**Background**

Pilots who fly small first-person-view quadcopters in parks and sports halls build them from motors, boards and cameras that they already own. They need a bare frame to carry these. The product is a frame kit for a 125 mm, 3-inch FPV quadcopter, with a horned canopy that is recognisable in the air.

**Goals**

- Carry 110 g of the buyer's parts, with 2.5 N of thrust at each motor.
- Withstand a 20 N knock: upward at any motor, rearward on the nose, downward on the canopy's top and tail.
- The frame's outer ends must not chip, or mark walls, when they hit.
- Weigh at most 30 g.
- Let the pilot replace a broken limb without removing the boards.
- Fit a case pocket of 140 x 120 x 65 mm without propellers and pack, aerials taken down by hand.
- Hold the tips of the receiver's two aerial wires at least 65 mm above the ground.

**Constraints**

- Both motor diagonals are 125 mm. Propellers are 76 mm across and stay at least 4 mm apart.
- Motors: four M2 screws on a 9 mm circle, base 14 mm across, shaft clip below.
- Boards: M2 on 16 x 16 and 20 x 20 mm; stack 26 mm square, 18 mm high.
- Camera: 14 mm wide and high, M2 side screws, tilting 15 to 30 degrees upward.
- Battery: 300 to 850 mAh, hung below on a band.
- Video aerial: 2.5 mm stem, 1.13 mm coax with its plug already fitted.
- Use: 0 to 40 °C, damp grass.
- Volume: 500 kits a year. Making cost: at most €15 a kit.
- The maker is a small hobby brand with a workshop. Its suppliers cast, turn, mould, print, bend, stamp, extrude, rout, laser-cut and anodise in small lots.

## Design

### What the knocks and the weight ask

A 25 g frame with 110 g aboard weighs 1.3 N. Four motors lift 10 N, so flight loads are modest. The 20 N knock is fifteen times the flying weight and sizes the limbs.

### Why the motors don't stand in a square

A square with 125 mm diagonals has 88.4 mm sides. Its front propeller discs would begin about 9 mm from the centre line beside the nose. A 14 mm camera with its bosses needs 9.8 mm on each side. Moving the front motors to 102.5 mm apart lets the discs begin at about 14.6 mm there.

The rear pair can't follow. With both tracks at 102.5 mm, front and rear motors would be 71.5 mm apart, less than a propeller's diameter. At 88.5 mm behind, neighbours on one side are 81.0 mm apart, and the blades clear by 5.0 mm.

### Limbs that come off alone

A one-piece plate with four limbs has the fewest parts, but one break scraps it and the boards must come off. I choose separate arms, clamped between a 2 mm bottom plate and two small 1.6 mm clamp plates. The boards stand on the bottom plate, clear of the joints.

Each arm has two M2 screws in close 2.1 mm holes. With both drawn, it slides out sideways. Turned over, an arm serves the other side, so two outlines make all four.

Each front arm's two screws are 10 mm apart. At the rear, one screw on the centre line also carries the canopy's post, and both arms need it. They cross there in a half lap, each tongue 1.5 mm thick, so each has a closed eye.

### Laminate, and what it costs in strength

Carbon laminate is the stiffest and strongest choice for plates and arms. It also costs several times as much as phenolic laminate and conducts, so a chafed lead can short on it. The €15 aim decides for phenolic, with routed outlines: 500 sets don't repay a press tool, and a revised outline costs only a new cutting path.

The arms are 3 mm thick and 4.9 mm wide at the waist. The rear arm is worst. Its clamp edge is 33.8 mm from the rotor, where it is 6.3 mm wide:

- Section modulus: 6.3 x 3² / 6 = 9.5 mm³.
- Knock: 20 x 33.8 / 9.5 = 71 MPa.
- Flight: 2.5 x 33.8 / 9.5 = 9 MPa.

Phenolic laminate breaks in bending at roughly 100 MPa, so the margin is thin. At the outer screw hole 4.6 mm of width is left, which alone would see 20 x 38 / 7.0 = 109 MPa; the plates clamped to the arm must share the bending there. At a modulus of 7 GPa, full thrust bends the arm by about 0.4 mm.

The bottom plate is no better. A knock on a rear pad bends it beside its rear slot, where two rails total 8.5 mm. Alone it would see 20 x 27.8 / 5.7 = 98 MPa, before the twist from a pad 44 mm off centre. The canopy bridges the plate from front to rear and takes a share, which must be worked out and tested.

### Ends that may hit a wall

Each motor pad has a long and a short lobe, and a soft TPU guard hooks over both. It puts about 3 mm of TPU outside the long lobe and 2 mm outside the short one. Its lips reach 1.2 and 0.9 mm over the lobes and stop 7.1 mm or more from the rotor axis, only 0.1 mm clear of the 14 mm motor base, so the short lip must be cut back to allow for moulding tolerance. The motor screws pass through its sole and clamp it too.

The unequal lobes call for two hands. That makes 2,000 guards a year. At ten minutes each, printing takes over 300 hours; a small mould with a cavity for each hand needs 1,000 shots. Moulding asks for 1 degree of draft and a parting line in the sole. The soft lips flex off the core.

### A canopy that is also a bridge

The canopy stands on two front feet and one rear post, leaving the boards open at the sides. A stack 26 mm square has at least 20 mm of height. The camera hangs between bosses 14.4 mm apart. Its room is swept from 10 to 35 degrees of tilt.

The horns are a central fin with an eye, and a tail spike. Moulding these with the window lip and camera bosses would need a tool with several slides, too dear for 500 a year. The canopy is therefore sintered in PA12 with 1.5 mm walls, open below so that the powder falls out.

Nylon limits the screws. At 0.05 N m an M2 screw pulls about 125 N, which puts 14 MPa under a foot nut and 17 MPa under the post's cap screw. The other screws get 0.2 N m.

### The post and the aerials

The post is turned aluminium, 20 mm long, tapped M2 at both ends. The fin stands over its upper screw, so no driver reaches it. The screw's head is held and the post is spun onto it by its knurl.

Above 10.3 mm the post narrows from 5 to 4 mm. An 8 mm sleeve, the aerial holder, sits between that shoulder and the canopy's seat, with a tongue in a keyway against turning. It is sintered in the canopy's build. Its tube sockets are slit and thinned opposite the slit, so that nylon can spring.

Two polypropylene tubes, 2.8 mm across and 76.5 mm long, carry the receiver's wires. They rise at 42.5 degrees and splay 24 degrees each way. They pass over the rear discs more than 20 mm above the pads. Rigid rods would break or lever the holder; these whip aside.

### Bought parts and wiring

Four press nuts set two sizes: they need at least 1.53 mm of sheet and 4.2 mm from axis to edge, hence the 1.6 mm clamp plates and the ear radius. Four M2 x 8 screws engage them by 2.9 mm. Three M2 x 12 screws hold the post and, with nuts, the canopy's feet. Soft caps close the tubes.

Motor leads are taped along the arms. Receiver wires enter through the socket floors. The video lead is laid into a 1.3 mm slot from below, with its plug left on. The battery band catches in five teeth on each side of the plate.

### Building and mending it

The seven screws stand up through the plate, heads on the bench. The arms drop onto them, right rear before left, then the clamp plates with their nuts. The guards are hooked on. Canopy, holder and post are joined aside and fitted as one; they come off by two nuts and one screw. Tubes and caps push on last.

### Check against the brief

- **Wheelbase and propellers:** met; 125 mm, with 5.0 mm between blades against 4.
- **Mass:** met by estimate, 25 g against 30; to be weighed.
- **Payload and thrust:** met; 2.5 x 38 / 7.0 = 14 MPa at a rear arm's outer hole, and 5 x 27.8 / 5.7 = 24 MPa in the bottom plate with both rear motors at full thrust; a threefold notch effect still leaves both below 100 MPa.
- **20 N knocks:** not shown. Bottom plate and rear arms have little or no margin, and a harder blow will break an arm. Unless sums and a test show that canopy and clamp plates relieve them enough, both must be cut in carbon, at a higher cost. The fin tip should bear 20 N from above, but I estimate only 9 N sideways. Sums for nose, top and tail are still to be done.
- **Outer ends:** guards cover them; chipping and marking to be tested. The soft soles may let the motor screws relax, so these need thread locker and a recheck.
- **Limb replacement:** met; two screws, and at the front a foot nut, with the boards untouched.
- **Case pocket:** met; 121 x 104 x 56 mm against 140 x 120 x 65, with the tubes and video aerial drawn. Drawing a tube may take 15 to 30 N, to be tested; if it's too stiff, the sockets' grip must be eased.
- **Aerial height:** met; tube ends at 73 mm against 65. The tubes are only 35 degrees apart, which limits how well one wire covers the other's blind direction.
- **Motors, boards, camera, pack, video aerial:** met by the hole patterns, the 10 to 35 degree tilt room, the teeth and the slotted socket, but for the pack's rest, the aerial's grip and the short guard lip's clearance. The camera's body may reach at most 4.3 mm ahead of its pivot. The video socket's bore is the stem's own 2.5 mm, so it must be made tighter and its grip tested. A pack over 49 mm long presses on screw heads 1.3 mm proud; the pad it needs isn't in the model yet.
- **Holder:** post top and sleeve both meet the canopy, so its grip depends on print accuracy. The seat must be deepened over the post, so that the sleeve is clamped first.
- **Damp and temperature:** to be tested; the laminate's cut edges take up water and must be sealed, and the steel screws and foot nuts, which rust, made stainless.
- **Cost:** not costed; prices must be gathered and summed against €15. Phenolic sheet, reversible arms, one guard mould and a shared nylon build serve it.

design.py (build123d, millimetres) builds the pieces and their assembly, and ends with product, the parts list, where each made piece names the folder of its shop programs. Its other words: bodies: what moves as one, the first standing still; joins: how the copies of a body hold; joints: a tree, each at 0 in the pose drawn; holds_by: the pair that keeps a setting, or hand, or load; flexible: thin and springy; order: each copy with the way it comes from, and how far; show: about six seconds of the product at work; comes_out: pulls right out; carries: the load of its use; yearly: how many are made in a year; spec: the ratings, loads, sizes and flows of such a product; drives: what moves each axis; tools: tool points with their payload.

FILE: design.py
"""Frame kit of a 125 mm, 3-inch FPV quadcopter, as it is sold: without motors, boards, camera or battery.

The nose points to -y; right is +x, as seen from in front. Four arms are clamped between the bottom plate and two small
clamp plates; the canopy bridges them from two front feet to one rear post, which clamps the aerial holder under it.
"""
import functools
import math

from build123d import *


# ---- Layout of the four rotor axes
WHEELBASE = 125
FRONT_TRACK, REAR_TRACK = 102.5, 88.5
MOTOR_Y = math.sqrt(WHEELBASE**2 - ((FRONT_TRACK + REAR_TRACK) / 2) ** 2) / 2
FRONT_MOTOR, REAR_MOTOR = (FRONT_TRACK / 2, -MOTOR_Y), (REAR_TRACK / 2, MOTOR_Y)
FRONT_SWEEP, REAR_SWEEP = -13, 25.5  # each right-hand arm's angle from +x
FRONT_REACH, REAR_REACH = 30, 38  # rotor axis to the arm's outer screw


def polar(at, length, angle):
    return at[0] + length * math.cos(math.radians(angle)), at[1] + length * math.sin(math.radians(angle))


def lobe(at, radius):
    """In an outline: an arc about a point."""
    return (*at, 0, radius)


FRONT_NUT = polar(FRONT_MOTOR, -FRONT_REACH, FRONT_SWEEP)
REAR_NUT = polar(REAR_MOTOR, -REAR_REACH, REAR_SWEEP)
FOOT = (12.3, -36)  # inner screw of a front arm, which also holds a canopy foot
POST = (0, 17)

# ---- Fasteners, all M2, set with medium thread locker: 0.2 N m on the laminate, 0.05 N m where they bear on the nylon canopy
M2, M2_PITCH, M2_CLEAR = 2, 0.4, 2.2
ROOT_HOLE, LEAD_IN = 2.1, 0.3  # close holes in the sandwich, so that the screws locate the arms; chamfer at a mouth
HEAD_D, HEAD_H, KEY_AF, KEY_DEPTH = 3.5, 1.3, 1.3, 0.9  # ISO 7380 button head
CAP_HEAD_D, CAP_HEAD_H, CAP_KEY_AF, CAP_KEY_DEPTH = 3.8, 2, 1.5, 1.1  # ISO 4762 cap head
SHORT_SCREW, LONG_SCREW = 8, 12  # lengths
NUT_AF, NUT_H = 4, 1.6  # ISO 4032
PRESS_D, PRESS_H, PRESS_EDGE = 5.56, 1.5, 4.2  # KF2-M2 broaching nut: its flange, and the least distance from its axis to an edge
PRESS_HOLE, PRESS_SHANK_H = 3.75, 1.53  # its hole, and its shank, which is also the least sheet
PRESS_SHANK_D = PRESS_HOLE + 0.08  # the shank's knurl is 4.19 across and cuts into the laminate; it is drawn plain

# ---- The sandwich, from the floor up; it stands on its screw heads
PLATE_T, ARM_T, CLAMP_T = 2, 3, 1.6
PLATE_Z = HEAD_H
ARM_Z = PLATE_Z + PLATE_T
CLAMP_Z = ARM_Z + ARM_T
DECK_Z = CLAMP_Z + CLAMP_T

# ---- Plates. Outlines run anticlockwise through corners (x, y, fillet radius) and round lobes about a screw.
FOOT_LOBE_R, POST_LOBE_R = 2.8, 3.2
NOSE_BAY, TAIL_BAY = (0, -32, 15), (0, 22.7, 2)
FRONT_EAR = [lobe(FOOT, FOOT_LOBE_R), (16, -37, 4), lobe(FRONT_NUT, PRESS_EDGE), (17, -27.3, 14)]
FRONT_CLAMP_BAY = (0, -29.3, 30)
REAR_EAR = lobe(REAR_NUT, PRESS_EDGE)
FRONT_WAIST, REAR_WAIST = [(9.8, -27.3, 4), (10, -16.5, 3)], [(8.7, 12, 2), (8.7, 18.3, 3)]
WING_X, WING_LENGTH, WING_R = 13.5, 24.5, 3
TEETH, TOOTH_PITCH, TOOTH_W, TOOTH_H, TOOTH_R = 5, 3, 2, 1, 0.5  # they grip the battery strap
INSIDE_R = 0.8
STACK_Y, STACK_PATTERNS, STACK_HOLE = -2, (16, 20), 2.1  # 16 x 16 and 20 x 20 M2 flight-controller patterns; the plate is too narrow for 25.5 x 25.5
SLOT_W = 3
SLOTS = [(11.5, 10), (-15.5, 11), (-20.5, 9.5), (-25.5, 9)]  # y, length
VENT_W = 1.5  # to pass the smallest cutter
VENTS = [[(-4.6, 1.9), (3.8, 1.9), (2.6, -0.7), (-5.2, -0.7), (-6.8, -2.2), (-6.8, -4), (-4.8, -5.9)],
         [(7.2, 1.9), (4.3, -3.3), (2.2, -5.9), (-1.4, -5.9)], [(4.3, -3.3), (-3.8, -3.3)]]

# ---- Arms: origin on the rotor axis, x outward, the pad's long lobe toward +y
MOTOR_CIRCLE, MOTOR_HOLE, SHAFT_HOLE = 9, 2.1, 4.5  # four M2 on a 9 mm circle: 1103 to 1204 motors
WAIST = (-7.8, 2.4, 7)
PAD = [(-3.3, -7.2, 0.8), (0, -4.7, 2), (4.3, -7, 0.5), (6.9, -4.4, 0.5), (4.7, 0, 4), (7.8, 5.7, 0.5), (5.7, 7.8, 0.5), (0, 4.7, 2), (-3.3, 7.2, 0.8)]  # the lobes' tips lie under the guard's lips
FRONT_FLARE = [(-25, 2.7, 20), (-25, -2.8, 20)]  # where each edge of the shaft runs into the root
REAR_FLARE = [(-30, 2.7, 20), (-30, -3.2, 20)]
ROOT_GAP, ROOT_R = 0.3, 0.5  # the front arms face each other across the centre line
FRONT_BUTT = (-32, -29.3)  # y of the butt's ends
FRONT_ROOT_BAY = (8, -33.5, 2)
LAP_X, LAP_T, LAP_GAP = 3.2, ARM_T / 2, 0.15  # the rear arms cross in a half lap, so that each has a whole eye on the post's screw
REAR_TONGUE = [(-LAP_X, 21, 1), (-LAP_X, 15, 1), (0, 13.5, 2)]

# ---- Motor guards
GUARD_FLOOR, GUARD_H, GUARD_EDGE = 1.2, 5.2, 0.8
GUARD_GRIP = 0.15  # the soft wall is stretched round the pad
GUARD_PARTING, GUARD_HEEL, GUARD_DRAFT = -0.6, 0.5, 1  # the mould parts in the sole, above its rounded edge
GUARD_SOLE = [(-6.5, -3.5, 3), (-3.3, -6.8, 1), (0, -5.2, 2), (3, -6.5, 1), (3, 6.5, 1), (0, 5.2, 2), (-3.3, 6.8, 1), (-6.5, 3.5, 3)]  # under the pad
GUARD_RIM = [(0.4, -6.6, 0.6), (4.5, -9.7, 3), (9.5, -4.4, 3), (6.6, 0, 3), (10.8, 7.1, 2.5), (7.1, 10.8, 2.5), (0.4, 6.6, 0.6)]
CLIP_RECESS_D, CLIP_RECESS_H = 4.5, 0.45  # room for the motor's shaft clip
RIM_Z = ARM_T - 0.1  # between the lips the rim stays under the pad's face
GUARD_LIPS = [(45, 8.3), (-45, 7.1)]  # a lip over each lobe: its direction, and its edge from the rotor axis, clear of a motor base 14 across
LIP_NOSE, LIP_RAMP = 0.5, 45  # height of a lip's edge, and the angle of the ramp that leads the lobe in

# ---- Canopy: z from the top of the clamp plates
CANOPY_WALL = 1.5
# Sections across the arch: y and z of the lower edge, lean toward the nose, half width at the lower edge,
# half width and height of the shoulder, half width and height of the valley, height of the crest
ARCH = [
    (-30.6, -1.0, 90, 11.2, 9.4, 4.0, 5.6, 7.1, 8.6),
    (-30.1, 4.2, 87, 10.6, 9.3, 4.8, 5.8, 7.5, 9.1),
    (-28.5, 9.4, 72, 10.0, 9.3, 5.7, 6.2, 7.6, 9.3),
    (-24.9, 14.4, 50, 9.6, 9.1, 6.0, 6.2, 7.5, 9.3),
    (-20.2, 18.1, 30, 9.2, 8.7, 5.2, 5.4, 6.7, 9.7),
    (-14.7, 20.4, 13, 8.6, 8.1, 4.3, 4.2, 5.7, 8.4),
    (-8.0, 21.1, 2, 8.0, 7.5, 3.9, 3.8, 5.0, 8.3),
    (-1.0, 20.7, 0, 7.5, 7.0, 3.7, 3.5, 4.7, 8.4),
    (6.0, 20.0, 0, 7.1, 6.6, 3.6, 3.4, 4.7, 8.2),
    (13.0, 19.2, 0, 6.8, 6.2, 3.5, 3.3, 4.9, 7.8),
    (20.0, 18.5, 0, 6.5, 5.8, 3.3, 3.0, 5.1, 7.8),
    (26.5, 18.4, 0, 6.3, 5.6, 3.3, 2.1, 5.1, 7.7),
    (33.0, 18.8, 0, 6.1, 5.4, 3.4, 1.5, 4.9, 7.3),
]
SHOULDER_R = 1
TAIL_CUT = [(9, 15.5), (5.8, 18.4), (3.2, 22.2), (1.8, 26.6), (1.1, 30.8)]  # the spike seen from above
TAIL_TIP_Y = 31.8
WINDOW_AT, WINDOW_LEAN = (0, -31.1, 18.6), 43.5  # middle of the opening, and its lean from upright
WINDOW_W, WINDOW_L, WINDOW_BOW = 13.6, 22.4, 2.1
LIP = [(1.9, -4.5), (1.85, -3), (1.7, -1.5), (1.35, -0.25), (0.75, 0.25), (0.1, -0.15), (-0.4, -1.2)]  # its section: out from the opening, up
LIP_RINGS = 16
# Level sections of the fin: z, leading edge, trailing edge, thickness
FIN = [(26.3, -20, 9, 4.6), (28.6, -14.5, 7.9, 3.6), (31, -9.8, 7.7, 3), (34, -4.8, 8.6, 2.6), (37.5, 0.8, 10.9, 2.3),
       (41, 6.1, 13.9, 2.2), (44.5, 11.7, 17.4, 2.1), (46.6, 15.5, 19.7, 1.9), (47.6, 18, 20.3, 1.4)]
FIN_BLEND = 3
FIN_EYE = [(9.4, 40.5), (-6.8, 30.6), (3.7, 28.6), (5.1, 34)]  # its three corners, and a point of the arc along the strut
FIN_EYE_R, FIN_EYE_EDGE = 0.5, 0.4
CAMERA_AT, CAMERA_GAP, CAMERA_BOSS_D, CAMERA_BOSS_X = (-26.1, 12.9), 14.4, 5.6, 9.8  # pivot of a 14 x 14 nano camera
CAMERA_AHEAD, CAMERA_BEHIND, CAMERA_ROOM_H = 4.3, 7, 14.6  # room for its body before and behind the pivot
CAMERA_TILT = (10, 35)  # that room is swept through the tilt
FOOT_D, FOOT_H, FOOT_BLEND = 5.5, 2.5, 0.8
FOOT_WEB = [(11, -29.8, 1), (6, -35.8, 0.5)]
SEAT_D, SEAT_T, SEAT_PLAY = 7, 3.5, 0.2  # the post's neck enters this boss and stops under the screw's floor
TAIL_RIB, TAIL_RIB_W = [(19, 20.2), (29, 23), (29, 24), (19, 24)], 2.4  # under the spike
SEAT_RIB, SEAT_RIB_W = [(3, 24.4), (9.5, 20), (13, 20), (13, 24.4)], 4  # it blends the seat into the roof
RECESS_W, RECESS_R = 5.4, 1.2
TUBE_ROOM = 0.5  # between each aerial tube and the skirt's rear corner

# ---- Rear post, tapped M2 at both ends
POST_D, POST_CHAMFER = 5, 0.3
POST_H, POST_THREAD, POST_BORE, TAP_DRILL = 20, 6.5, 8, 1.6
KNURL_TEETH, KNURL_ROWS, KNURL_ANGLE, KNURL_DEPTH, KNURL_LAND = 14, 9, 30, 0.2, 0.15  # diamond knurl, points indented
NECK_D, NECK_Z = 4, 10.3  # above the knurl it is turned down; the aerial holder stands on that shoulder

# ---- Aerial tubes and their holder
TUBE_D, TUBE_L = 2.8, 76.5
TUBE_WALL = 0.5
TUBE_FOOT = (4.6, 14.3, 13.2)  # lower end of the right-hand tube, above the clamp plates
TUBE_SPLAY, TUBE_RISE = 24, 42.5
CAP_D, CAP_L, CAP_NOSE = 4.2, 13, 3.5
CAP_TIP, CAP_GRIP = 2.2, 0.3
SOCKET_D, SOCKET_L, SOCKET_EDGE = 5.4, 6, 0.6
SOCKET_GRIP, SOCKET_FLOOR = 0.2, 1  # the tube stops on the floor, the aerial wire passes through it
SLIT = 0.6  # lets each socket spring in nylon
RELIEF_D, RELIEF_ANGLE = 3.7, 70  # opposite the slit the bore is opened out, so that the thinned wall is a soft spring
VIDEO_AT, VIDEO_RISE, VIDEO_D, VIDEO_L = (0, 1.5, 14), 20, 5, 8  # middle socket, for the video aerial, which passes under the tail
VIDEO_BORE, VIDEO_DEPTH = 2.5, 3.5  # for the aerial's stem
COAX_W, COAX_BEND = 1.3, 3.4  # slot in its underside, in which 1.13 coax is laid with its plug on, and the lead's bend there
SIGHT_D, SIGHT_AT = 1.5, 2.2  # cross hole, which shows that the stem is home, and its distance from the mouth
SLEEVE_D, SLEEVE_H = 7.4, 8  # clamped between the post's shoulder and the canopy's seat
SLEEVE_BORE, SLEEVE_EDGE = NECK_D + 0.1, 0.15
SEAT_Z = NECK_Z + SLEEVE_H
TONGUE_W, TONGUE_Y, TONGUE_H, TONGUE_PLAY = 2.4, (-7, -3.5), 2.2, 0.25  # it stands in a keyway of the canopy's seat, against turning
GUSSET_H = (1, 6)  # under the tongue, at its front and at the sleeve


def outline(corners):
    """The face inside a closed run of filleted corners and lobes, joined by straight lines."""
    nodes = [(Vector(c[0], c[1]), c[2], c[3] if len(c) > 3 else 0) for c in corners]
    sides = []
    for (a, _, ra), (b, _, rb) in zip(nodes, nodes[1:] + nodes[:1]):
        way = (b - a).normalized().rotate(Axis.Z, math.degrees(math.asin((ra - rb) / (b - a).length)))
        out = Vector(way.Y, -way.X)
        sides.append([a + out * ra, b + out * rb, way])
    for (_, radius, _), before, after in zip(nodes, sides[-1:] + sides, sides):
        setback = radius * math.tan(math.radians(before[2].get_angle(after[2])) / 2)
        before[1], after[0] = before[1] - before[2] * setback, after[0] + after[2] * setback
    edges = []
    for (start, end, way), (onward, _, _) in zip(sides, sides[1:] + sides[:1]):
        assert (end - start).dot(way) > 0, f"fillets overlap at {start}"
        edges += [Edge.make_line(start, end), Edge.make_tangent_arc(end, way, onward)]
    return Face(Wire(edges))


def both_sides(half):
    """A right-hand half outline, listed from nose to tail, with its mirror image."""
    return half + [(-x, *rest) for x, *rest in reversed(half) if x]


def pair(at):
    return [at, (-at[0], at[1])]


OUTER_SCREWS, INNER_SCREWS = pair(FRONT_NUT) + pair(REAR_NUT), [*pair(FOOT), POST]


def from_below(places):
    return [Plane(at[:2], z_dir=(0, 0, -1)) for at in places]


def make_bottom_plate():
    teeth = []
    for k in range(TEETH):
        y = STACK_Y + (k - (TEETH - 1) / 2) * TOOTH_PITCH
        teeth += [(WING_X, y - TOOTH_W / 2, INSIDE_R), (WING_X + TOOTH_H, y, TOOTH_R), (WING_X, y + TOOTH_W / 2, INSIDE_R)]
    wing = [(WING_X, STACK_Y - WING_LENGTH / 2, WING_R), *teeth, (WING_X, STACK_Y + WING_LENGTH / 2, WING_R)]
    with BuildPart() as plate:
        with BuildSketch():
            add(outline(both_sides([NOSE_BAY, *FRONT_EAR, *FRONT_WAIST, *wing, *REAR_WAIST, REAR_EAR, TAIL_BAY])))
            for y, length in SLOTS:
                with Locations((0, y)):
                    SlotOverall(length, SLOT_W, mode=Mode.SUBTRACT)
            for path in VENTS:
                for a, b in zip(path, path[1:]):
                    SlotCenterPoint((Vector(a) + Vector(b)) / 2, b, VENT_W, mode=Mode.SUBTRACT)
        extrude(amount=PLATE_T)
        with Locations(*from_below(OUTER_SCREWS + INNER_SCREWS)):
            CounterSinkHole(ROOT_HOLE / 2, ROOT_HOLE / 2 + LEAD_IN, counter_sink_angle=90)
        for pitch in STACK_PATTERNS:
            with Locations((0, STACK_Y)), GridLocations(pitch, pitch, 2, 2):
                Hole(STACK_HOLE / 2)
    return plate.part


def make_front_clamp():
    with BuildPart() as clamp:
        with BuildSketch():
            add(outline(both_sides([NOSE_BAY, *FRONT_EAR, FRONT_CLAMP_BAY])))
        extrude(amount=CLAMP_T)
        with Locations(*from_below(pair(FOOT))):
            CounterSinkHole(ROOT_HOLE / 2, ROOT_HOLE / 2 + LEAD_IN, counter_sink_angle=90)
        with Locations(*pair(FRONT_NUT)):
            Hole(PRESS_HOLE / 2)
    return clamp.part


def make_rear_clamp():
    with BuildPart() as clamp:
        with BuildSketch():
            add(outline(both_sides([lobe(POST, POST_LOBE_R), REAR_EAR, TAIL_BAY])))
        extrude(amount=CLAMP_T)
        with Locations(*from_below([POST])):
            CounterSinkHole(ROOT_HOLE / 2, ROOT_HOLE / 2 + LEAD_IN, counter_sink_angle=90)
        with Locations(*pair(REAR_NUT)):
            Hole(PRESS_HOLE / 2)
    return clamp.part


def on_arm(motor, sweep, hand, at):
    """A place of the frame, (x, y, ...), in the coordinates of a right-hand arm; hand is -1 if that arm lies turned over."""
    v = (Vector(at[0], at[1]) - Vector(motor)).rotate(Axis.Z, -sweep)
    return (v.X, hand * v.Y, *at[2:])


MOTOR_HOLES = [polar((0, 0), MOTOR_CIRCLE / 2, 45 + 90 * k) for k in range(4)]
on_front_arm = functools.partial(on_arm, FRONT_MOTOR, FRONT_SWEEP, -1)
on_rear_arm = functools.partial(on_arm, REAR_MOTOR, REAR_SWEEP, 1)
FRONT_ARM_HOLES = [on_front_arm((*FRONT_NUT, ARM_T)), on_front_arm((*FOOT, ARM_T))]  # their upper mouths
REAR_ARM_HOLES = [on_rear_arm((*REAR_NUT, ARM_T)), on_rear_arm((*POST, LAP_T))]
LAP_SHOULDER = Plane(on_rear_arm((LAP_X + LAP_GAP, POST[1], LAP_T))).rotated((0, 0, -REAR_SWEEP))  # the lap lies toward its -x


def arm(flare, root, holes, lap=None):
    """An arm with the common motor pad; root is its inner end, from the +y edge round to the -y edge."""
    x, y, r = WAIST
    with BuildPart() as part:
        with BuildSketch():
            add(outline([flare[1], (x, -y, r), *PAD, WAIST, flare[0], *root]))
        extrude(amount=ARM_T)
        if lap:
            with Locations(lap):
                Box(3 * LAP_X, 6 * LAP_X, ARM_T, align=(Align.MAX, Align.CENTER, Align.MIN), mode=Mode.SUBTRACT)
        Hole(SHAFT_HOLE / 2)
        with Locations(*MOTOR_HOLES):
            Hole(MOTOR_HOLE / 2)
        with Locations(*holes, *from_below(holes)):
            CounterSinkHole(ROOT_HOLE / 2, ROOT_HOLE / 2 + LEAD_IN, counter_sink_angle=90)
    return part.part


def make_front_arm():
    root = [FRONT_EAR[1], FRONT_EAR[0], FRONT_ROOT_BAY, *((ROOT_GAP / 2, y, ROOT_R) for y in FRONT_BUTT), FRONT_EAR[3]]
    return arm(FRONT_FLARE, [on_front_arm(corner) for corner in root], FRONT_ARM_HOLES)


def make_rear_arm():
    """It ends in a tongue of half its thickness; the other arm, turned over, lays its own tongue on it."""
    return arm(REAR_FLARE, [on_rear_arm(corner) for corner in REAR_TONGUE], REAR_ARM_HOLES, LAP_SHOULDER)


@functools.cache
def make_guard():
    """For the right rear and the left front pad; z = 0 is the underside of the arm."""
    top, wall = GUARD_H - GUARD_FLOOR, Plane.XY.offset(GUARD_PARTING) * outline(GUARD_RIM)
    with BuildPart() as guard:
        # The two bumpers, which ramp down to the rim that joins them
        extrude(wall, amount=top - GUARD_PARTING, dir=(0, 0, 1), taper=GUARD_DRAFT)
        fillet(guard.edges().group_by(Axis.Z)[-1], GUARD_EDGE)
        with BuildPart(mode=Mode.INTERSECT):
            for angle, edge in GUARD_LIPS:
                low, high = (polar((edge, ARM_T + LIP_NOSE), length, LIP_RAMP) for length in (-2, 2))
                with BuildSketch(Plane.XZ.rotated((0, 0, angle))):
                    Polygon(low, (2 * edge, low[1]), (2 * edge, high[1]), high, align=None)
                extrude(amount=edge, both=True)
        with BuildPart() as rim:
            extrude(wall, amount=RIM_Z - GUARD_PARTING, dir=(0, 0, 1), taper=GUARD_DRAFT)
            fillet(rim.edges().group_by(Axis.Z)[-1], GUARD_HEEL)
        # Sole
        with BuildPart() as heel:
            extrude(wall, amount=GUARD_FLOOR + GUARD_PARTING, dir=(0, 0, -1))
            fillet(heel.edges().group_by(Axis.Z)[0], GUARD_HEEL)
        with BuildSketch(Plane.XY.offset(-GUARD_FLOOR)):
            add(outline(GUARD_SOLE))
        extrude(amount=GUARD_FLOOR)
        # Pocket for the pad, which runs in under both lips; between them it is open, with a lead-in
        with BuildSketch():
            add(outline(PAD))
            offset(amount=-GUARD_GRIP)
        extrude(amount=ARM_T, mode=Mode.SUBTRACT)
        with BuildPart(mode=Mode.SUBTRACT):
            for z, ease in ((RIM_Z - 2 * LEAD_IN, -GUARD_GRIP), (RIM_Z, GUARD_GRIP), (top, GUARD_GRIP)):
                with BuildSketch(Plane.XY.offset(z)):
                    add(outline(PAD))
                    offset(amount=ease)
            loft(ruled=True)
            for angle, edge in GUARD_LIPS:
                split(bisect_by=Plane.YZ.rotated((0, 0, angle)).offset(edge), keep=Keep.BOTTOM)
        Cylinder(CLIP_RECESS_D / 2, 2 * CLIP_RECESS_H, mode=Mode.SUBTRACT)
        with Locations(*MOTOR_HOLES):
            Hole(M2_CLEAR / 2)
    return guard.part


def make_mirrored_guard():
    with BuildPart() as guard:
        add(mirror(make_guard(), Plane.XZ, mode=Mode.PRIVATE))
    return guard.part


def arch_section(row, wall=0):
    """One section of the canopy's arch: two skirts, two shoulders and the spine. With a wall: of the room under it."""
    y, z, lean, edge, shoulder, shoulder_h, valley, valley_h, crest = row
    plane = Plane((0, y, z), x_dir=(1, 0, 0), z_dir=Vector(0, -1, 0).rotate(Axis.X, lean))
    if wall:
        foot, knee, inner = (edge - wall, -1), (shoulder - wall, shoulder_h - wall / 2), (valley - wall / 3, valley_h - wall * 0.9)
        peak = (inner[0] / 2, inner[1] + 0.2 * inner[0])
    else:
        foot, knee, inner = (edge, 0), (shoulder, shoulder_h + 0.25), (valley, valley_h)
        peak = (valley * 0.4, valley_h + (crest - valley_h) * 4 / 3)
    foot, knee, inner, peak = map(Vector, (foot, knee, inner, peak))
    below, above = (knee + (end - knee).normalized() * SHOULDER_R for end in (foot, inner))
    right = [(foot, below), (below, knee, above), (above, inner)]
    left = [tuple(Vector(-p.X, p.Y) for p in reversed(run)) for run in reversed(right)]
    runs = [*right, (inner, peak, Vector(-peak.X, peak.Y), left[0][0]), *left, (left[-1][-1], foot)]
    return Wire([Edge.make_bezier(*(plane.from_local_coords(p) for p in run)) for run in runs])


def window_plane():
    return Plane(WINDOW_AT, x_dir=(1, 0, 0), z_dir=Vector(0, -1, 0).rotate(Axis.X, -WINDOW_LEAN))


def window_ring(out, up, bow):
    """An oval round the camera window, which bows forward at mid height."""
    r, straight = WINDOW_W / 2 + out, (WINDOW_L - WINDOW_W) / 2
    quarter = [(r, 0), (r, straight * 0.55), *(polar((0, straight), r, a) for a in (3, 25, 47, 69, 90))]
    half = quarter + [(-x, y) for x, y in quarter[-2::-1]]
    ring = half + [(x, -y) for x, y in half[-2:0:-1]]
    points = [window_plane().from_local_coords((x, y, up + bow * (1 - (2 * y / WINDOW_L) ** 2))) for x, y in ring[6:] + ring[:6]]
    return Wire([Edge.make_spline(points, periodic=True, parameters=list(range(len(points) + 1)))])


def window_lip():
    """The rolled lip round the window, as a solid boss with a dished top."""
    section = Edge.make_spline([Vector(p) for p in LIP])
    spots = [section @ (k / (LIP_RINGS - 1)) for k in range(LIP_RINGS)]
    rings = [window_ring(p.X, p.Y, WINDOW_BOW) for p in spots]
    wall = Shell.make_loft(rings)
    ends = []
    for ring, (out, up) in ((rings[0], LIP[0]), (rings[-1], LIP[-1])):
        flat = window_ring(out - 1, up - 0.5, 0)
        ends += [*Shell.make_loft([ring, flat], ruled=True).faces(), Face(flat)]
    return Solid(Shell([*wall.faces(), *ends])).fix()


def camera_room():
    """What the camera's body sweeps, seen from the side: its corners run on arcs about the pivot."""
    points = []
    for y, z in ((CAMERA_BEHIND, 1), (-CAMERA_AHEAD, 1), (-CAMERA_AHEAD, -1), (CAMERA_BEHIND, -1)):
        corner = Vector(y, z * CAMERA_ROOM_H / 2)
        points.append([Vector(CAMERA_AT) + corner.rotate(Axis.Z, -tilt) for tilt in (CAMERA_TILT[1], sum(CAMERA_TILT) / 2, CAMERA_TILT[0])])
    edges = []
    for arc, onward in zip(points, points[1:] + points[:1]):
        edges += [Edge.make_three_point_arc(*arc), Edge.make_line(arc[-1], onward[0])]
    return Face(Wire(edges))


@functools.cache
def make_canopy():
    with BuildPart() as canopy:
        # Arch, the fin with its eye that grows out of the spine, and the lip of the camera window
        add(Solid.make_loft([arch_section(row) for row in ARCH]))
        for z, front, back, thickness in FIN:
            with BuildSketch(Plane.XY.offset(z)):
                with Locations((0, (front + back) / 2)):
                    SlotOverall(back - front, thickness, rotation=90)
        loft()
        fillet(canopy.edges(Select.NEW), FIN_BLEND)
        with BuildSketch(Plane.YZ) as eye:
            with BuildLine():
                Polyline(FIN_EYE[:3])
                ThreePointArc(*FIN_EYE[2:], FIN_EYE[0])
            make_face()
            fillet(eye.vertices(), FIN_EYE_R)
        extrude(amount=WINDOW_W / 2, both=True, mode=Mode.SUBTRACT)
        fillet(canopy.edges(Select.NEW), FIN_EYE_EDGE)
        add(window_lip())
        # Feet, blended into the flanks
        with BuildSketch(Plane.XY.offset(-1)):
            add(outline([lobe(FOOT, FOOT_D / 2), *FOOT_WEB]))
            mirror(about=Plane.YZ)
        extrude(amount=FOOT_H + 1)
        fillet(canopy.edges(Select.NEW).filter_by_position(Axis.Z, FOOT_H - 0.01, FOOT_H + 0.01), FOOT_BLEND)
        # The room under the arch, and the window
        first, last = ARCH[0], ARCH[-1]
        rows = [(first[0], first[1] - 1, *first[2:]), *ARCH[1:-1], (last[0] + 1, *last[1:])]
        add(Solid.make_loft([arch_section(row, CANOPY_WALL) for row in rows]), mode=Mode.SUBTRACT)
        add(Solid.extrude(Face(window_ring(0, 5, 0)), window_plane().z_dir * -12), mode=Mode.SUBTRACT)
        # Tail spike
        with BuildSketch():
            with BuildLine():
                left = [(-x, y) for x, y in TAIL_CUT]
                Spline(*TAIL_CUT)
                Spline(*left)
                ThreePointArc(TAIL_CUT[-1], (0, TAIL_TIP_Y), left[-1])
                Polyline(TAIL_CUT[0], (TAIL_CUT[0][0], 2 * TAIL_TIP_Y), (left[0][0], 2 * TAIL_TIP_Y), left[0])
            make_face()
        extrude(amount=2 * POST_H, mode=Mode.SUBTRACT)
        with BuildSketch(Plane.YZ):
            Polygon(*TAIL_RIB, align=None)
        extrude(amount=TAIL_RIB_W / 2, both=True)
        with Locations(POST), Locations(tube_plane(1), tube_plane(-1)):
            Cylinder(TUBE_D / 2 + TUBE_ROOM, POST_H, mode=Mode.SUBTRACT)
        # The feet stand flat, and are led onto their screws
        split(bisect_by=Plane.XY)
        with Locations(*from_below(pair(FOOT))):
            CounterSinkHole(M2_CLEAR / 2, M2_CLEAR / 2 + LEAD_IN, FOOT_H + 1, counter_sink_angle=90)
        # Room for the camera, and its bosses
        extrude(Plane.YZ * camera_room(), amount=CAMERA_GAP / 2, both=True, mode=Mode.SUBTRACT)
        for side in (1, -1):
            with BuildSketch(Plane.YZ.offset(side * CAMERA_GAP / 2)):
                with Locations(CAMERA_AT):
                    Circle(CAMERA_BOSS_D / 2)
            extrude(amount=side * (CAMERA_BOSS_X - CAMERA_GAP / 2))
        with Locations(Plane.YZ), Locations(CAMERA_AT):
            Hole(M2_CLEAR / 2, CAMERA_GAP)
        # Seat on the post, with the keyway for the holder's tongue, and the recess for the screw
        with BuildSketch(Plane.XY.offset(SEAT_Z)):
            with Locations(POST):
                SlotCenterPoint((0, sum(TONGUE_Y) / 4), (0, 0), SEAT_D)
        extrude(amount=POST_H + SEAT_T - SEAT_Z)
        with BuildSketch(Plane.YZ):
            Polygon(*SEAT_RIB, align=None)
        extrude(amount=SEAT_RIB_W / 2, both=True)
        for z, ease in ((0, LEAD_IN), (LEAD_IN, 0), (TONGUE_H + LEAD_IN, 0)):
            with BuildSketch(Plane.XY.offset(SEAT_Z + z)):
                with Locations((0, POST[1] + sum(TONGUE_Y) / 2)):
                    Rectangle(TONGUE_W + TONGUE_PLAY + 2 * ease, TONGUE_Y[1] - TONGUE_Y[0] + 2 * TONGUE_PLAY)
        loft(ruled=True, mode=Mode.SUBTRACT)
        with Locations(Plane((*POST, SEAT_Z), z_dir=(0, 0, -1))):
            CounterSinkHole((NECK_D + SEAT_PLAY) / 2, (NECK_D + SEAT_PLAY) / 2 + LEAD_IN, POST_H - SEAT_Z, counter_sink_angle=90)
        with BuildSketch(Plane.XY.offset(POST_H + SEAT_T)):
            with Locations(POST):
                RectangleRounded(RECESS_W, RECESS_W, RECESS_R)
        extrude(amount=RECESS_W, mode=Mode.SUBTRACT)
        with Locations((*POST, POST_H)):
            Hole(M2_CLEAR / 2, RECESS_W)
    return canopy.part


def make_post():
    with BuildPart() as post:
        Cylinder(POST_D / 2, NECK_Z, align=(Align.CENTER, Align.CENTER, Align.MIN))
        Cylinder(NECK_D / 2, POST_H, align=(Align.CENTER, Align.CENTER, Align.MIN))
        ends = post.edges().filter_by(GeomType.CIRCLE).sort_by(Axis.Z)
        chamfer([ends[0], ends[-1]], POST_CHAMFER)
        # Knurl: rows of diamond dents, each row half a pitch on from the last
        pitch, slope = math.pi * POST_D / KNURL_TEETH, math.tan(math.radians(KNURL_ANGLE))
        half = (pitch - KNURL_LAND) / 2
        with BuildPart(mode=Mode.PRIVATE) as dent:
            with BuildSketch(Plane.YZ.offset(POST_D / 2)) as mouth:
                Polygon((half, 0), (0, half / slope), (-half, 0), (0, -half / slope), align=None)
            loft([mouth.sketch, Vertex(POST_D / 2 - KNURL_DEPTH, 0, 0)])
        rows = [Location((0, 0, NECK_Z / 2 + (k - (KNURL_ROWS - 1) / 2) * pitch / 2 / slope), k * 180 / KNURL_TEETH) for k in range(KNURL_ROWS)]
        with Locations(*rows), PolarLocations(0, KNURL_TEETH):
            add(dent.part, mode=Mode.SUBTRACT)
        with Locations(Plane.XY.offset(POST_H), Plane.YX):
            CounterSinkHole(M2 / 2, M2_CLEAR / 2, POST_THREAD, counter_sink_angle=90)
            Hole(TAP_DRILL / 2, POST_BORE)
    return post.part


def tube_plane(side):
    """z runs up the right (1) or left (-1) aerial tube from the origin at its lower end, which is measured from the post's axis, on the clamp plate."""
    x, y, z = TUBE_FOOT
    way = Vector(0, 1, 0).rotate(Axis.X, TUBE_RISE).rotate(Axis.Z, -side * TUBE_SPLAY)
    return Plane((side * x, y - POST[1], z), x_dir=Vector(0, 0, 1).cross(way), z_dir=way)


def make_aerial_holder():
    """A closed sleeve on the post's neck, with three sockets and a tongue."""
    video = Plane(VIDEO_AT, x_dir=(1, 0, 0), z_dir=Vector(0, 1, 0).rotate(Axis.X, VIDEO_RISE))
    with BuildPart() as holder:
        with BuildSketch(Plane.XY.offset(NECK_Z)):
            Circle(SLEEVE_D / 2)
        extrude(amount=SLEEVE_H)
        for side in (1, -1):
            with BuildSketch(tube_plane(side).offset(-SOCKET_FLOOR)):
                Circle(SOCKET_D / 2)
            extrude(amount=SOCKET_FLOOR + SOCKET_L)
            chamfer(holder.edges(Select.LAST).sort_by(tube_plane(side).location.z_axis)[-1], SOCKET_EDGE)
        with BuildSketch(video):
            Circle(VIDEO_D / 2)
        extrude(amount=VIDEO_L)
        with BuildSketch(Plane.XY.offset(SEAT_Z)):  # clear of the canopy's seat and skirts
            with Locations((0, SEAT_D / 2 + LEAD_IN)):
                Rectangle(4 * SEAT_D, 2 * SEAT_D, align=(Align.CENTER, Align.MAX))
        extrude(amount=SOCKET_D, mode=Mode.SUBTRACT)
        # Tongue, on a gusset in front of the sleeve
        (front, back), root = TONGUE_Y, -(SLEEVE_D + SLEEVE_BORE) / 4
        with BuildSketch(Plane.YZ):
            Polygon((front, SEAT_Z + TONGUE_H), (front, SEAT_Z - GUSSET_H[0]), (root, SEAT_Z - GUSSET_H[1]), (root, SEAT_Z), (back, SEAT_Z), (back, SEAT_Z + TONGUE_H), align=None)
        extrude(amount=TONGUE_W / 2, both=True)
        chamfer(holder.edges().group_by(Axis.Z)[-1], LEAD_IN)
        # Bores
        with Locations(tube_plane(1).offset(SOCKET_L), tube_plane(-1).offset(SOCKET_L)):
            CounterSinkHole((TUBE_D - SOCKET_GRIP) / 2, TUBE_D / 2 + LEAD_IN, SOCKET_L, counter_sink_angle=60)
        with Locations(video.offset(VIDEO_L)):
            CounterSinkHole(VIDEO_BORE / 2, VIDEO_BORE / 2 + LEAD_IN, VIDEO_DEPTH, counter_sink_angle=60)
        with Locations(video.offset(VIDEO_L - SIGHT_AT)):
            Cylinder(SIGHT_D / 2, VIDEO_D + 1, rotation=(0, 90, 0), mode=Mode.SUBTRACT)
        with Locations(Plane.YX.offset(-NECK_Z)):
            CounterSinkHole(SLEEVE_BORE / 2, SLEEVE_BORE / 2 + SLEEVE_EDGE, POST_H, counter_sink_angle=90)
        # Each tube's socket is slit along its top and relieved along its bottom, both through its floor
        for side in (1, -1):
            with BuildSketch(tube_plane(side).offset(-SOCKET_FLOOR)):
                with BuildLine():
                    arc = CenterArc((0, 0), RELIEF_D / 2, -90 - RELIEF_ANGLE / 2, RELIEF_ANGLE)
                    Polyline(arc @ 0, (0, 0), arc @ 1)
                make_face()
                Rectangle(SLIT, SOCKET_D, align=(Align.CENTER, Align.MIN))
                Circle(TUBE_D / 2 - TUBE_WALL)
            extrude(amount=SOCKET_FLOOR + SOCKET_L, mode=Mode.SUBTRACT)
        # The coax's slot: open below from the mouth to the end of the stem, then round its bend and down the sleeve
        stem = video.offset(VIDEO_L - VIDEO_DEPTH).origin
        centre, r = polar((stem.Y, stem.Z), COAX_BEND, VIDEO_RISE - 90), COAX_BEND + COAX_W / 2
        with BuildSketch(Plane.YZ):
            with BuildLine():
                above, ahead = polar(centre, r, VIDEO_RISE + 90), polar(centre, r, 180)
                out = polar(above, 2 * VIDEO_DEPTH, VIDEO_RISE)
                RadiusArc(ahead, above, r)
                Polyline(above, out, (out[0], 0), (ahead[0], 0), ahead)
            make_face()
        extrude(amount=COAX_W / 2, both=True, mode=Mode.SUBTRACT)
    return holder.part


def make_aerial_tube():
    with BuildPart() as tube:
        with BuildSketch():
            Circle(TUBE_D / 2)
            Circle(TUBE_D / 2 - TUBE_WALL, mode=Mode.SUBTRACT)
        extrude(amount=TUBE_L)
    return tube.part


def make_tube_cap():
    """z = 0 is the floor of its bore."""
    bore, mouth, shoulder = (TUBE_D - CAP_GRIP) / 2, CAP_TIP - CAP_L, CAP_TIP - CAP_NOSE
    with BuildPart() as cap:
        with BuildSketch(Plane.XZ) as section:
            with BuildLine():
                Polyline((0, CAP_TIP), (0, 0), (bore, 0), (bore, mouth), (CAP_D / 2, mouth), (CAP_D / 2, shoulder))
                Bezier((CAP_D / 2, shoulder), (CAP_D / 2, shoulder + CAP_NOSE / 2), (CAP_D / 3, CAP_TIP), (0, CAP_TIP))
            make_face()
            fillet(section.vertices().group_by(Axis.Y)[0], 0.3)
        revolve(axis=Axis.Z)
    return cap.part


def make_button_screw(length):
    with BuildPart() as screw:
        with BuildSketch(Plane.XZ):
            with BuildLine():
                Polyline((KEY_AF * 0.65, HEAD_H), (0, HEAD_H), (0, -length), (M2 / 2 - 0.25, -length), (M2 / 2, 0.25 - length), (M2 / 2, 0), (HEAD_D / 2, 0), (HEAD_D / 2, 0.3))
                RadiusArc((HEAD_D / 2, 0.3), (KEY_AF * 0.65, HEAD_H), -M2)
            make_face()
        revolve(axis=Axis.Z)
        with BuildSketch(Plane.XY.offset(HEAD_H)):
            RegularPolygon(KEY_AF / 2, 6, major_radius=False)
        extrude(amount=-KEY_DEPTH, mode=Mode.SUBTRACT)
    return screw.part


def make_cap_screw(length):
    with BuildPart() as screw:
        Cylinder(CAP_HEAD_D / 2, CAP_HEAD_H, align=(Align.CENTER, Align.CENTER, Align.MIN))
        Cylinder(M2 / 2, length, align=(Align.CENTER, Align.CENTER, Align.MAX))
        ends = screw.edges().filter_by(GeomType.CIRCLE).sort_by(Axis.Z)
        chamfer([ends[0], ends[-1]], 0.2)
        with BuildSketch(Plane.XY.offset(CAP_HEAD_H)):
            RegularPolygon(CAP_KEY_AF / 2, 6, major_radius=False)
        extrude(amount=-CAP_KEY_DEPTH, mode=Mode.SUBTRACT)
    return screw.part


def make_press_nut():
    """The flange stands on z = 0, the shank points down."""
    with BuildPart() as nut:
        Cylinder(PRESS_D / 2, PRESS_H, align=(Align.CENTER, Align.CENTER, Align.MIN))
        Cylinder(PRESS_SHANK_D / 2, PRESS_SHANK_H, align=(Align.CENTER, Align.CENTER, Align.MAX))
        ends = nut.edges().filter_by(GeomType.CIRCLE).sort_by(Axis.Z)
        chamfer([ends[0], ends[-1]], 0.2)
        with Locations((0, 0, PRESS_H)):
            CounterSinkHole(M2 / 2, M2 / 2 + 0.2, counter_sink_angle=90)
    return nut.part


def make_nut():
    with BuildPart() as nut:
        with BuildSketch():
            RegularPolygon(NUT_AF / 2, 6, major_radius=False)
        extrude(amount=NUT_H)
        with BuildSketch(Plane.XZ):
            Polygon((M2 / 2, 0), (NUT_AF / 2, 0), (NUT_AF * 0.6, 0.3), (NUT_AF * 0.6, NUT_H - 0.3), (NUT_AF / 2, NUT_H), (M2 / 2, NUT_H), align=None)
        revolve(axis=Axis.Z, mode=Mode.INTERSECT)
    return nut.part


def pad_place(motor, sweep, side):
    """On the underside of an arm, x outward along it."""
    return Location((side * motor[0], motor[1], ARM_Z), (0, 0, sweep if side > 0 else 180 - sweep))


TURNED_OVER = Location((0, 0, ARM_T), (180, 0, 0))
FRONT_RIGHT, FRONT_LEFT = (pad_place(FRONT_MOTOR, FRONT_SWEEP, side) for side in (1, -1))
REAR_RIGHT, REAR_LEFT = (pad_place(REAR_MOTOR, REAR_SWEEP, side) for side in (1, -1))
ON_POST = Location((*POST, DECK_Z))
TUBES = [ON_POST * tube_plane(side).location for side in (1, -1)]

if __name__ == "__main__":
    front_arm, rear_arm, guard, mirrored_guard = make_front_arm(), make_rear_arm(), make_guard(), make_mirrored_guard()
    tube, cap, press_nut, nut = make_aerial_tube(), make_tube_cap(), make_press_nut(), make_nut()
    short_screw, long_screw = make_button_screw(SHORT_SCREW), make_button_screw(LONG_SCREW)
    assembly = Compound(children=[
        Location((0, 0, PLATE_Z)) * make_bottom_plate(),  # Bottom plate-1
        FRONT_RIGHT * TURNED_OVER * front_arm,  # Front arm-1
        FRONT_LEFT * front_arm,  # Front arm-2
        REAR_RIGHT * rear_arm,  # Rear arm-1
        REAR_LEFT * TURNED_OVER * rear_arm,  # Rear arm-2
        Location((0, 0, CLAMP_Z)) * make_front_clamp(),  # Front clamp plate-1
        Location((0, 0, CLAMP_Z)) * make_rear_clamp(),  # Rear clamp plate-1
        *[place * guard for place in (FRONT_LEFT, REAR_RIGHT)],  # Motor guard
        *[place * mirrored_guard for place in (FRONT_RIGHT, REAR_LEFT)],  # Mirrored motor guard
        Location((0, 0, DECK_Z)) * make_canopy(),  # Canopy-1
        ON_POST * make_post(),  # Rear post-1
        ON_POST * make_aerial_holder(),  # Aerial holder-1
        *[place * tube for place in TUBES],  # Aerial tube
        *[place * Location((0, 0, TUBE_L)) * cap for place in TUBES],  # Tube cap
        *[Location((*at, DECK_Z)) * press_nut for at in OUTER_SCREWS],  # Press nut
        *[Location((*at, PLATE_Z), (180, 0, 0)) * short_screw for at in OUTER_SCREWS],  # Arm screw
        *[Location((*at, PLATE_Z), (180, 0, 0)) * long_screw for at in INNER_SCREWS],  # Long screw
        *[Location((*at, DECK_Z + FOOT_H)) * nut for at in pair(FOOT)],  # Foot nut
        Location((*POST, DECK_Z + POST_H + SEAT_T)) * make_cap_screw(SHORT_SCREW),  # Canopy screw-1
    ])

CARBON = {"material": "phenolic laminate", "finish": "#3a353b plastic"}
GUARD = {"material": "TPU", "finish": "#35b4f4 plastic"}
HOLDER = {"material": "PA12", "finish": "black plastic"}


def button_screw(length):
    return {"bought": f"button head socket screw ISO 7380 M2x{length}, 10.9", "material": "bolt steel 23MnB4", "finish": "blackened steel",
            "threads": [{"male": True, "d": M2, "pitch": M2_PITCH, "from": [0, 0, 0], "to": [0, 0, -length]}]}


def copies(name, count):
    return [f"{name}-{k + 1}" for k in range(count)]


def up_tube(k, along=0):
    return list((TUBES[k] * Location((0, 0, along))).position)


def tube_way(k):
    return list(Plane(TUBES[k]).z_dir)


def hook_on(guard, pad):
    """A guard's long lip is hooked over the long lobe; it is then swung up until its short lip has stretched over the other."""
    angle, edge = GUARD_LIPS[0]
    tip = Plane(pad * Location((0, 0, ARM_T), -angle if guard.startswith("Mirrored") else angle))
    hinge = {"at": list(tip.from_local_coords((edge, 0, 0))), "axis": list(-tip.y_dir), "angle": 30}
    return {"put": [guard], "turn": hinge, "from": list(tip.x_dir), "travel": 20}


UP, DOWN = [0, 0, 1], [0, 0, -1]
SIDES = ("right", "left")
TUBE_DRAW, CAP_DRAW = 25, 16  # how far each is drawn to be free
PADS = {"Front arm-1": FRONT_RIGHT, "Front arm-2": FRONT_LEFT, "Rear arm-1": REAR_RIGHT, "Rear arm-2": REAR_LEFT}
GUARDS = ["Mirrored motor guard-1", "Motor guard-1", "Motor guard-2", "Mirrored motor guard-2"]
THRUST = 2.5  # newtons from a 1204 motor with a 3-inch propeller on three cells
PAYLOAD_KG = 0.11  # the buyer's motors, boards, camera and an 850 mAh pack
KNOCK = 20  # newtons: fifteen times the flying weight, on whatever meets the ground first

# The kit has no supply, drive or cable of its own. Its seats for the buyer's parts are the four motor pads,
# the two board patterns, the camera bosses, the strap teeth and the aerial sockets.
product = {
    "name": "125 mm 3-inch FPV quadcopter frame kit with horned canopy",
    "yearly": 500,
    "pieces": {
        "Bottom plate": {"folder": "bottom_plate", **CARBON},
        "Front arm": {"folder": "front_arm", **CARBON},
        "Rear arm": {"folder": "rear_arm", **CARBON},
        "Front clamp plate": {"folder": "front_clamp_plate", **CARBON},
        "Rear clamp plate": {"folder": "rear_clamp_plate", **CARBON},
        "Motor guard": {"folder": "motor_guard", **GUARD},
        "Mirrored motor guard": {"folder": "mirrored_motor_guard", **GUARD},
        "Canopy": {"folder": "canopy", "material": "PA12", "finish": "#38343e plastic"},
        "Rear post": {"folder": "rear_post", "material": "aluminium 6061-T6", "finish": "black anodised",
                      "threads": [{"male": False, "d": M2, "pitch": M2_PITCH, "from": [0, 0, z], "to": [0, 0, z + POST_THREAD]} for z in (0, POST_H - POST_THREAD)]},
        "Aerial holder": {"folder": "aerial_holder", **HOLDER},
        "Aerial tube": {"folder": "aerial_tube", "material": "PP", "finish": "black plastic", "flexible": True},  # thin-walled; it whips aside in a crash
        "Tube cap": {"bought": "soft vinyl end cap 2.5 x 11", "material": "rubber", "finish": "black plastic"},
        "Press nut": {"bought": "knurled broaching press nut KF2-M2", "material": "stainless steel 304", "finish": "stainless steel",
                      "threads": [{"male": False, "d": M2, "pitch": M2_PITCH, "from": [0, 0, -PRESS_SHANK_H], "to": [0, 0, PRESS_H]}]},
        "Arm screw": button_screw(SHORT_SCREW),
        "Long screw": button_screw(LONG_SCREW),
        "Canopy screw": {"bought": f"ISO4762 M2x{SHORT_SCREW}", "finish": "blackened steel"},
        "Foot nut": {"bought": "ISO4032 M2", "finish": "blackened steel"},
    },
    "bodies": {"frame": ["Bottom plate-1"],
               **{f"{side} tube": [f"Aerial tube-{k + 1}"] for k, side in enumerate(SIDES)},
               **{f"{side} cap": [f"Tube cap-{k + 1}"] for k, side in enumerate(SIDES)}},
    "joins": [*([f"Press nut-{k + 1}", f"{'Front' if k < 2 else 'Rear'} clamp plate-1", "press"] for k in range(4)),
              # In flight the motor screws also clamp each guard's sole
              *([guard, pad, "snap"] for guard, pad in zip(GUARDS, PADS))],
    # Nothing is driven: tubes and caps stick by friction, and are drawn off by hand to thread the aerials.
    "joints": [*({"name": f"{side} tube", "type": "slide", "on": "frame", "moves": f"{side} tube", "at": up_tube(k), "axis": tube_way(k),
                  "range": [0, TUBE_DRAW], "comes_out": True, "holds_by": ["Aerial holder-1", f"Aerial tube-{k + 1}"]} for k, side in enumerate(SIDES)),
               *({"name": f"{side} cap", "type": "slide", "on": f"{side} tube", "moves": f"{side} cap", "at": up_tube(k, TUBE_L), "axis": tube_way(k),
                  "range": [0, CAP_DRAW], "comes_out": True, "holds_by": [f"Tube cap-{k + 1}", f"Aerial tube-{k + 1}"]} for k, side in enumerate(SIDES))],
    "order": [
        # All seven screws stand up through the plate first, heads on the bench, so that each arm drops on two pins.
        # They are driven from below as the clamp plates and the post come down on their tips.
        {"put": ["Bottom plate-1"]},
        {"put": copies("Arm screw", 4) + copies("Long screw", 3), "from": DOWN, "travel": 16},
        {"put": ["Front arm-1", "Rear arm-1"], "from": UP, "travel": 14},
        {"put": ["Front arm-2", "Rear arm-2"], "from": UP, "travel": 14},
        {"group": "front clamp", "steps": [{"put": ["Front clamp plate-1"]}, {"put": ["Press nut-1", "Press nut-2"], "from": UP, "travel": 6}]},
        {"put": ["@front clamp"], "from": UP, "travel": 10},
        {"group": "rear clamp", "steps": [{"put": ["Rear clamp plate-1"]}, {"put": ["Press nut-3", "Press nut-4"], "from": UP, "travel": 6}]},
        {"put": ["@rear clamp"], "from": UP, "travel": 10},
        *(hook_on(guard, pad) for guard, pad in zip(GUARDS, PADS.values())),
        # The horn stands over the canopy screw, so no driver goes to it: its head is held, and the post is spun onto it from below.
        # For service, canopy, holder and post come off as one, by the foot nuts and the post's lower screw.
        {"group": "top", "steps": [{"put": ["Canopy-1"]}, {"put": ["Aerial holder-1"], "from": DOWN, "travel": 25},
                                   {"put": ["Canopy screw-1"], "from": UP, "travel": 12}, {"put": ["Rear post-1"], "from": DOWN, "travel": 25}]},
        {"put": ["@top"], "from": UP, "travel": 35},
        {"put": copies("Foot nut", 2), "from": UP, "travel": 30},
        *({"put": [f"Aerial tube-{k + 1}"], "from": tube_way(k), "travel": TUBE_DRAW} for k in range(2)),
        *({"put": [f"Tube cap-{k + 1}"], "from": tube_way(k), "travel": CAP_DRAW} for k in range(2)),
    ],
    "show": [{"move": {"right cap": CAP_DRAW, "left cap": CAP_DRAW}, "seconds": 1.5}, {"move": {"right tube": TUBE_DRAW, "left tube": TUBE_DRAW}, "seconds": 1.5},
             {"move": {"right tube": 0, "left tube": 0}, "seconds": 1.5}, {"move": {"right cap": 0, "left cap": 0}, "seconds": 1.5}],
    "drives": [],  # sold without motors
    "tools": [{"on": "Bottom plate-1", "at": [0, STACK_Y, ARM_Z], "payload_kg": PAYLOAD_KG}],
    "carries": [{"on": ["Bottom plate-1"], "newtons": KNOCK}],  # a hard landing
    "spec": {"grams": 25,
             "loads": [*({"on": name, "newtons": force, "way": UP, "at": list(pad.position)} for name, pad in PADS.items() for force in (THRUST, KNOCK)),
                       {"on": "Canopy-1", "newtons": KNOCK, "way": [0, 1, 0], "at": [0, -38, DECK_Z + 9]},
                       {"on": "Canopy-1", "newtons": KNOCK, "way": DOWN, "at": [0, -12, DECK_Z + 29.5]},
                       {"on": "Canopy-1", "newtons": KNOCK, "way": DOWN, "at": [0, FIN[-1][1], DECK_Z + FIN[-1][0]]},
                       {"on": "Canopy-1", "newtons": KNOCK, "way": DOWN, "at": [0, TAIL_CUT[-1][1], DECK_Z + 26]}],
             "mates": [*([name, f"PCD {MOTOR_CIRCLE}"] for name in PADS), *(["Bottom plate-1", f"holes {pitch}"] for pitch in STACK_PATTERNS)]},
}
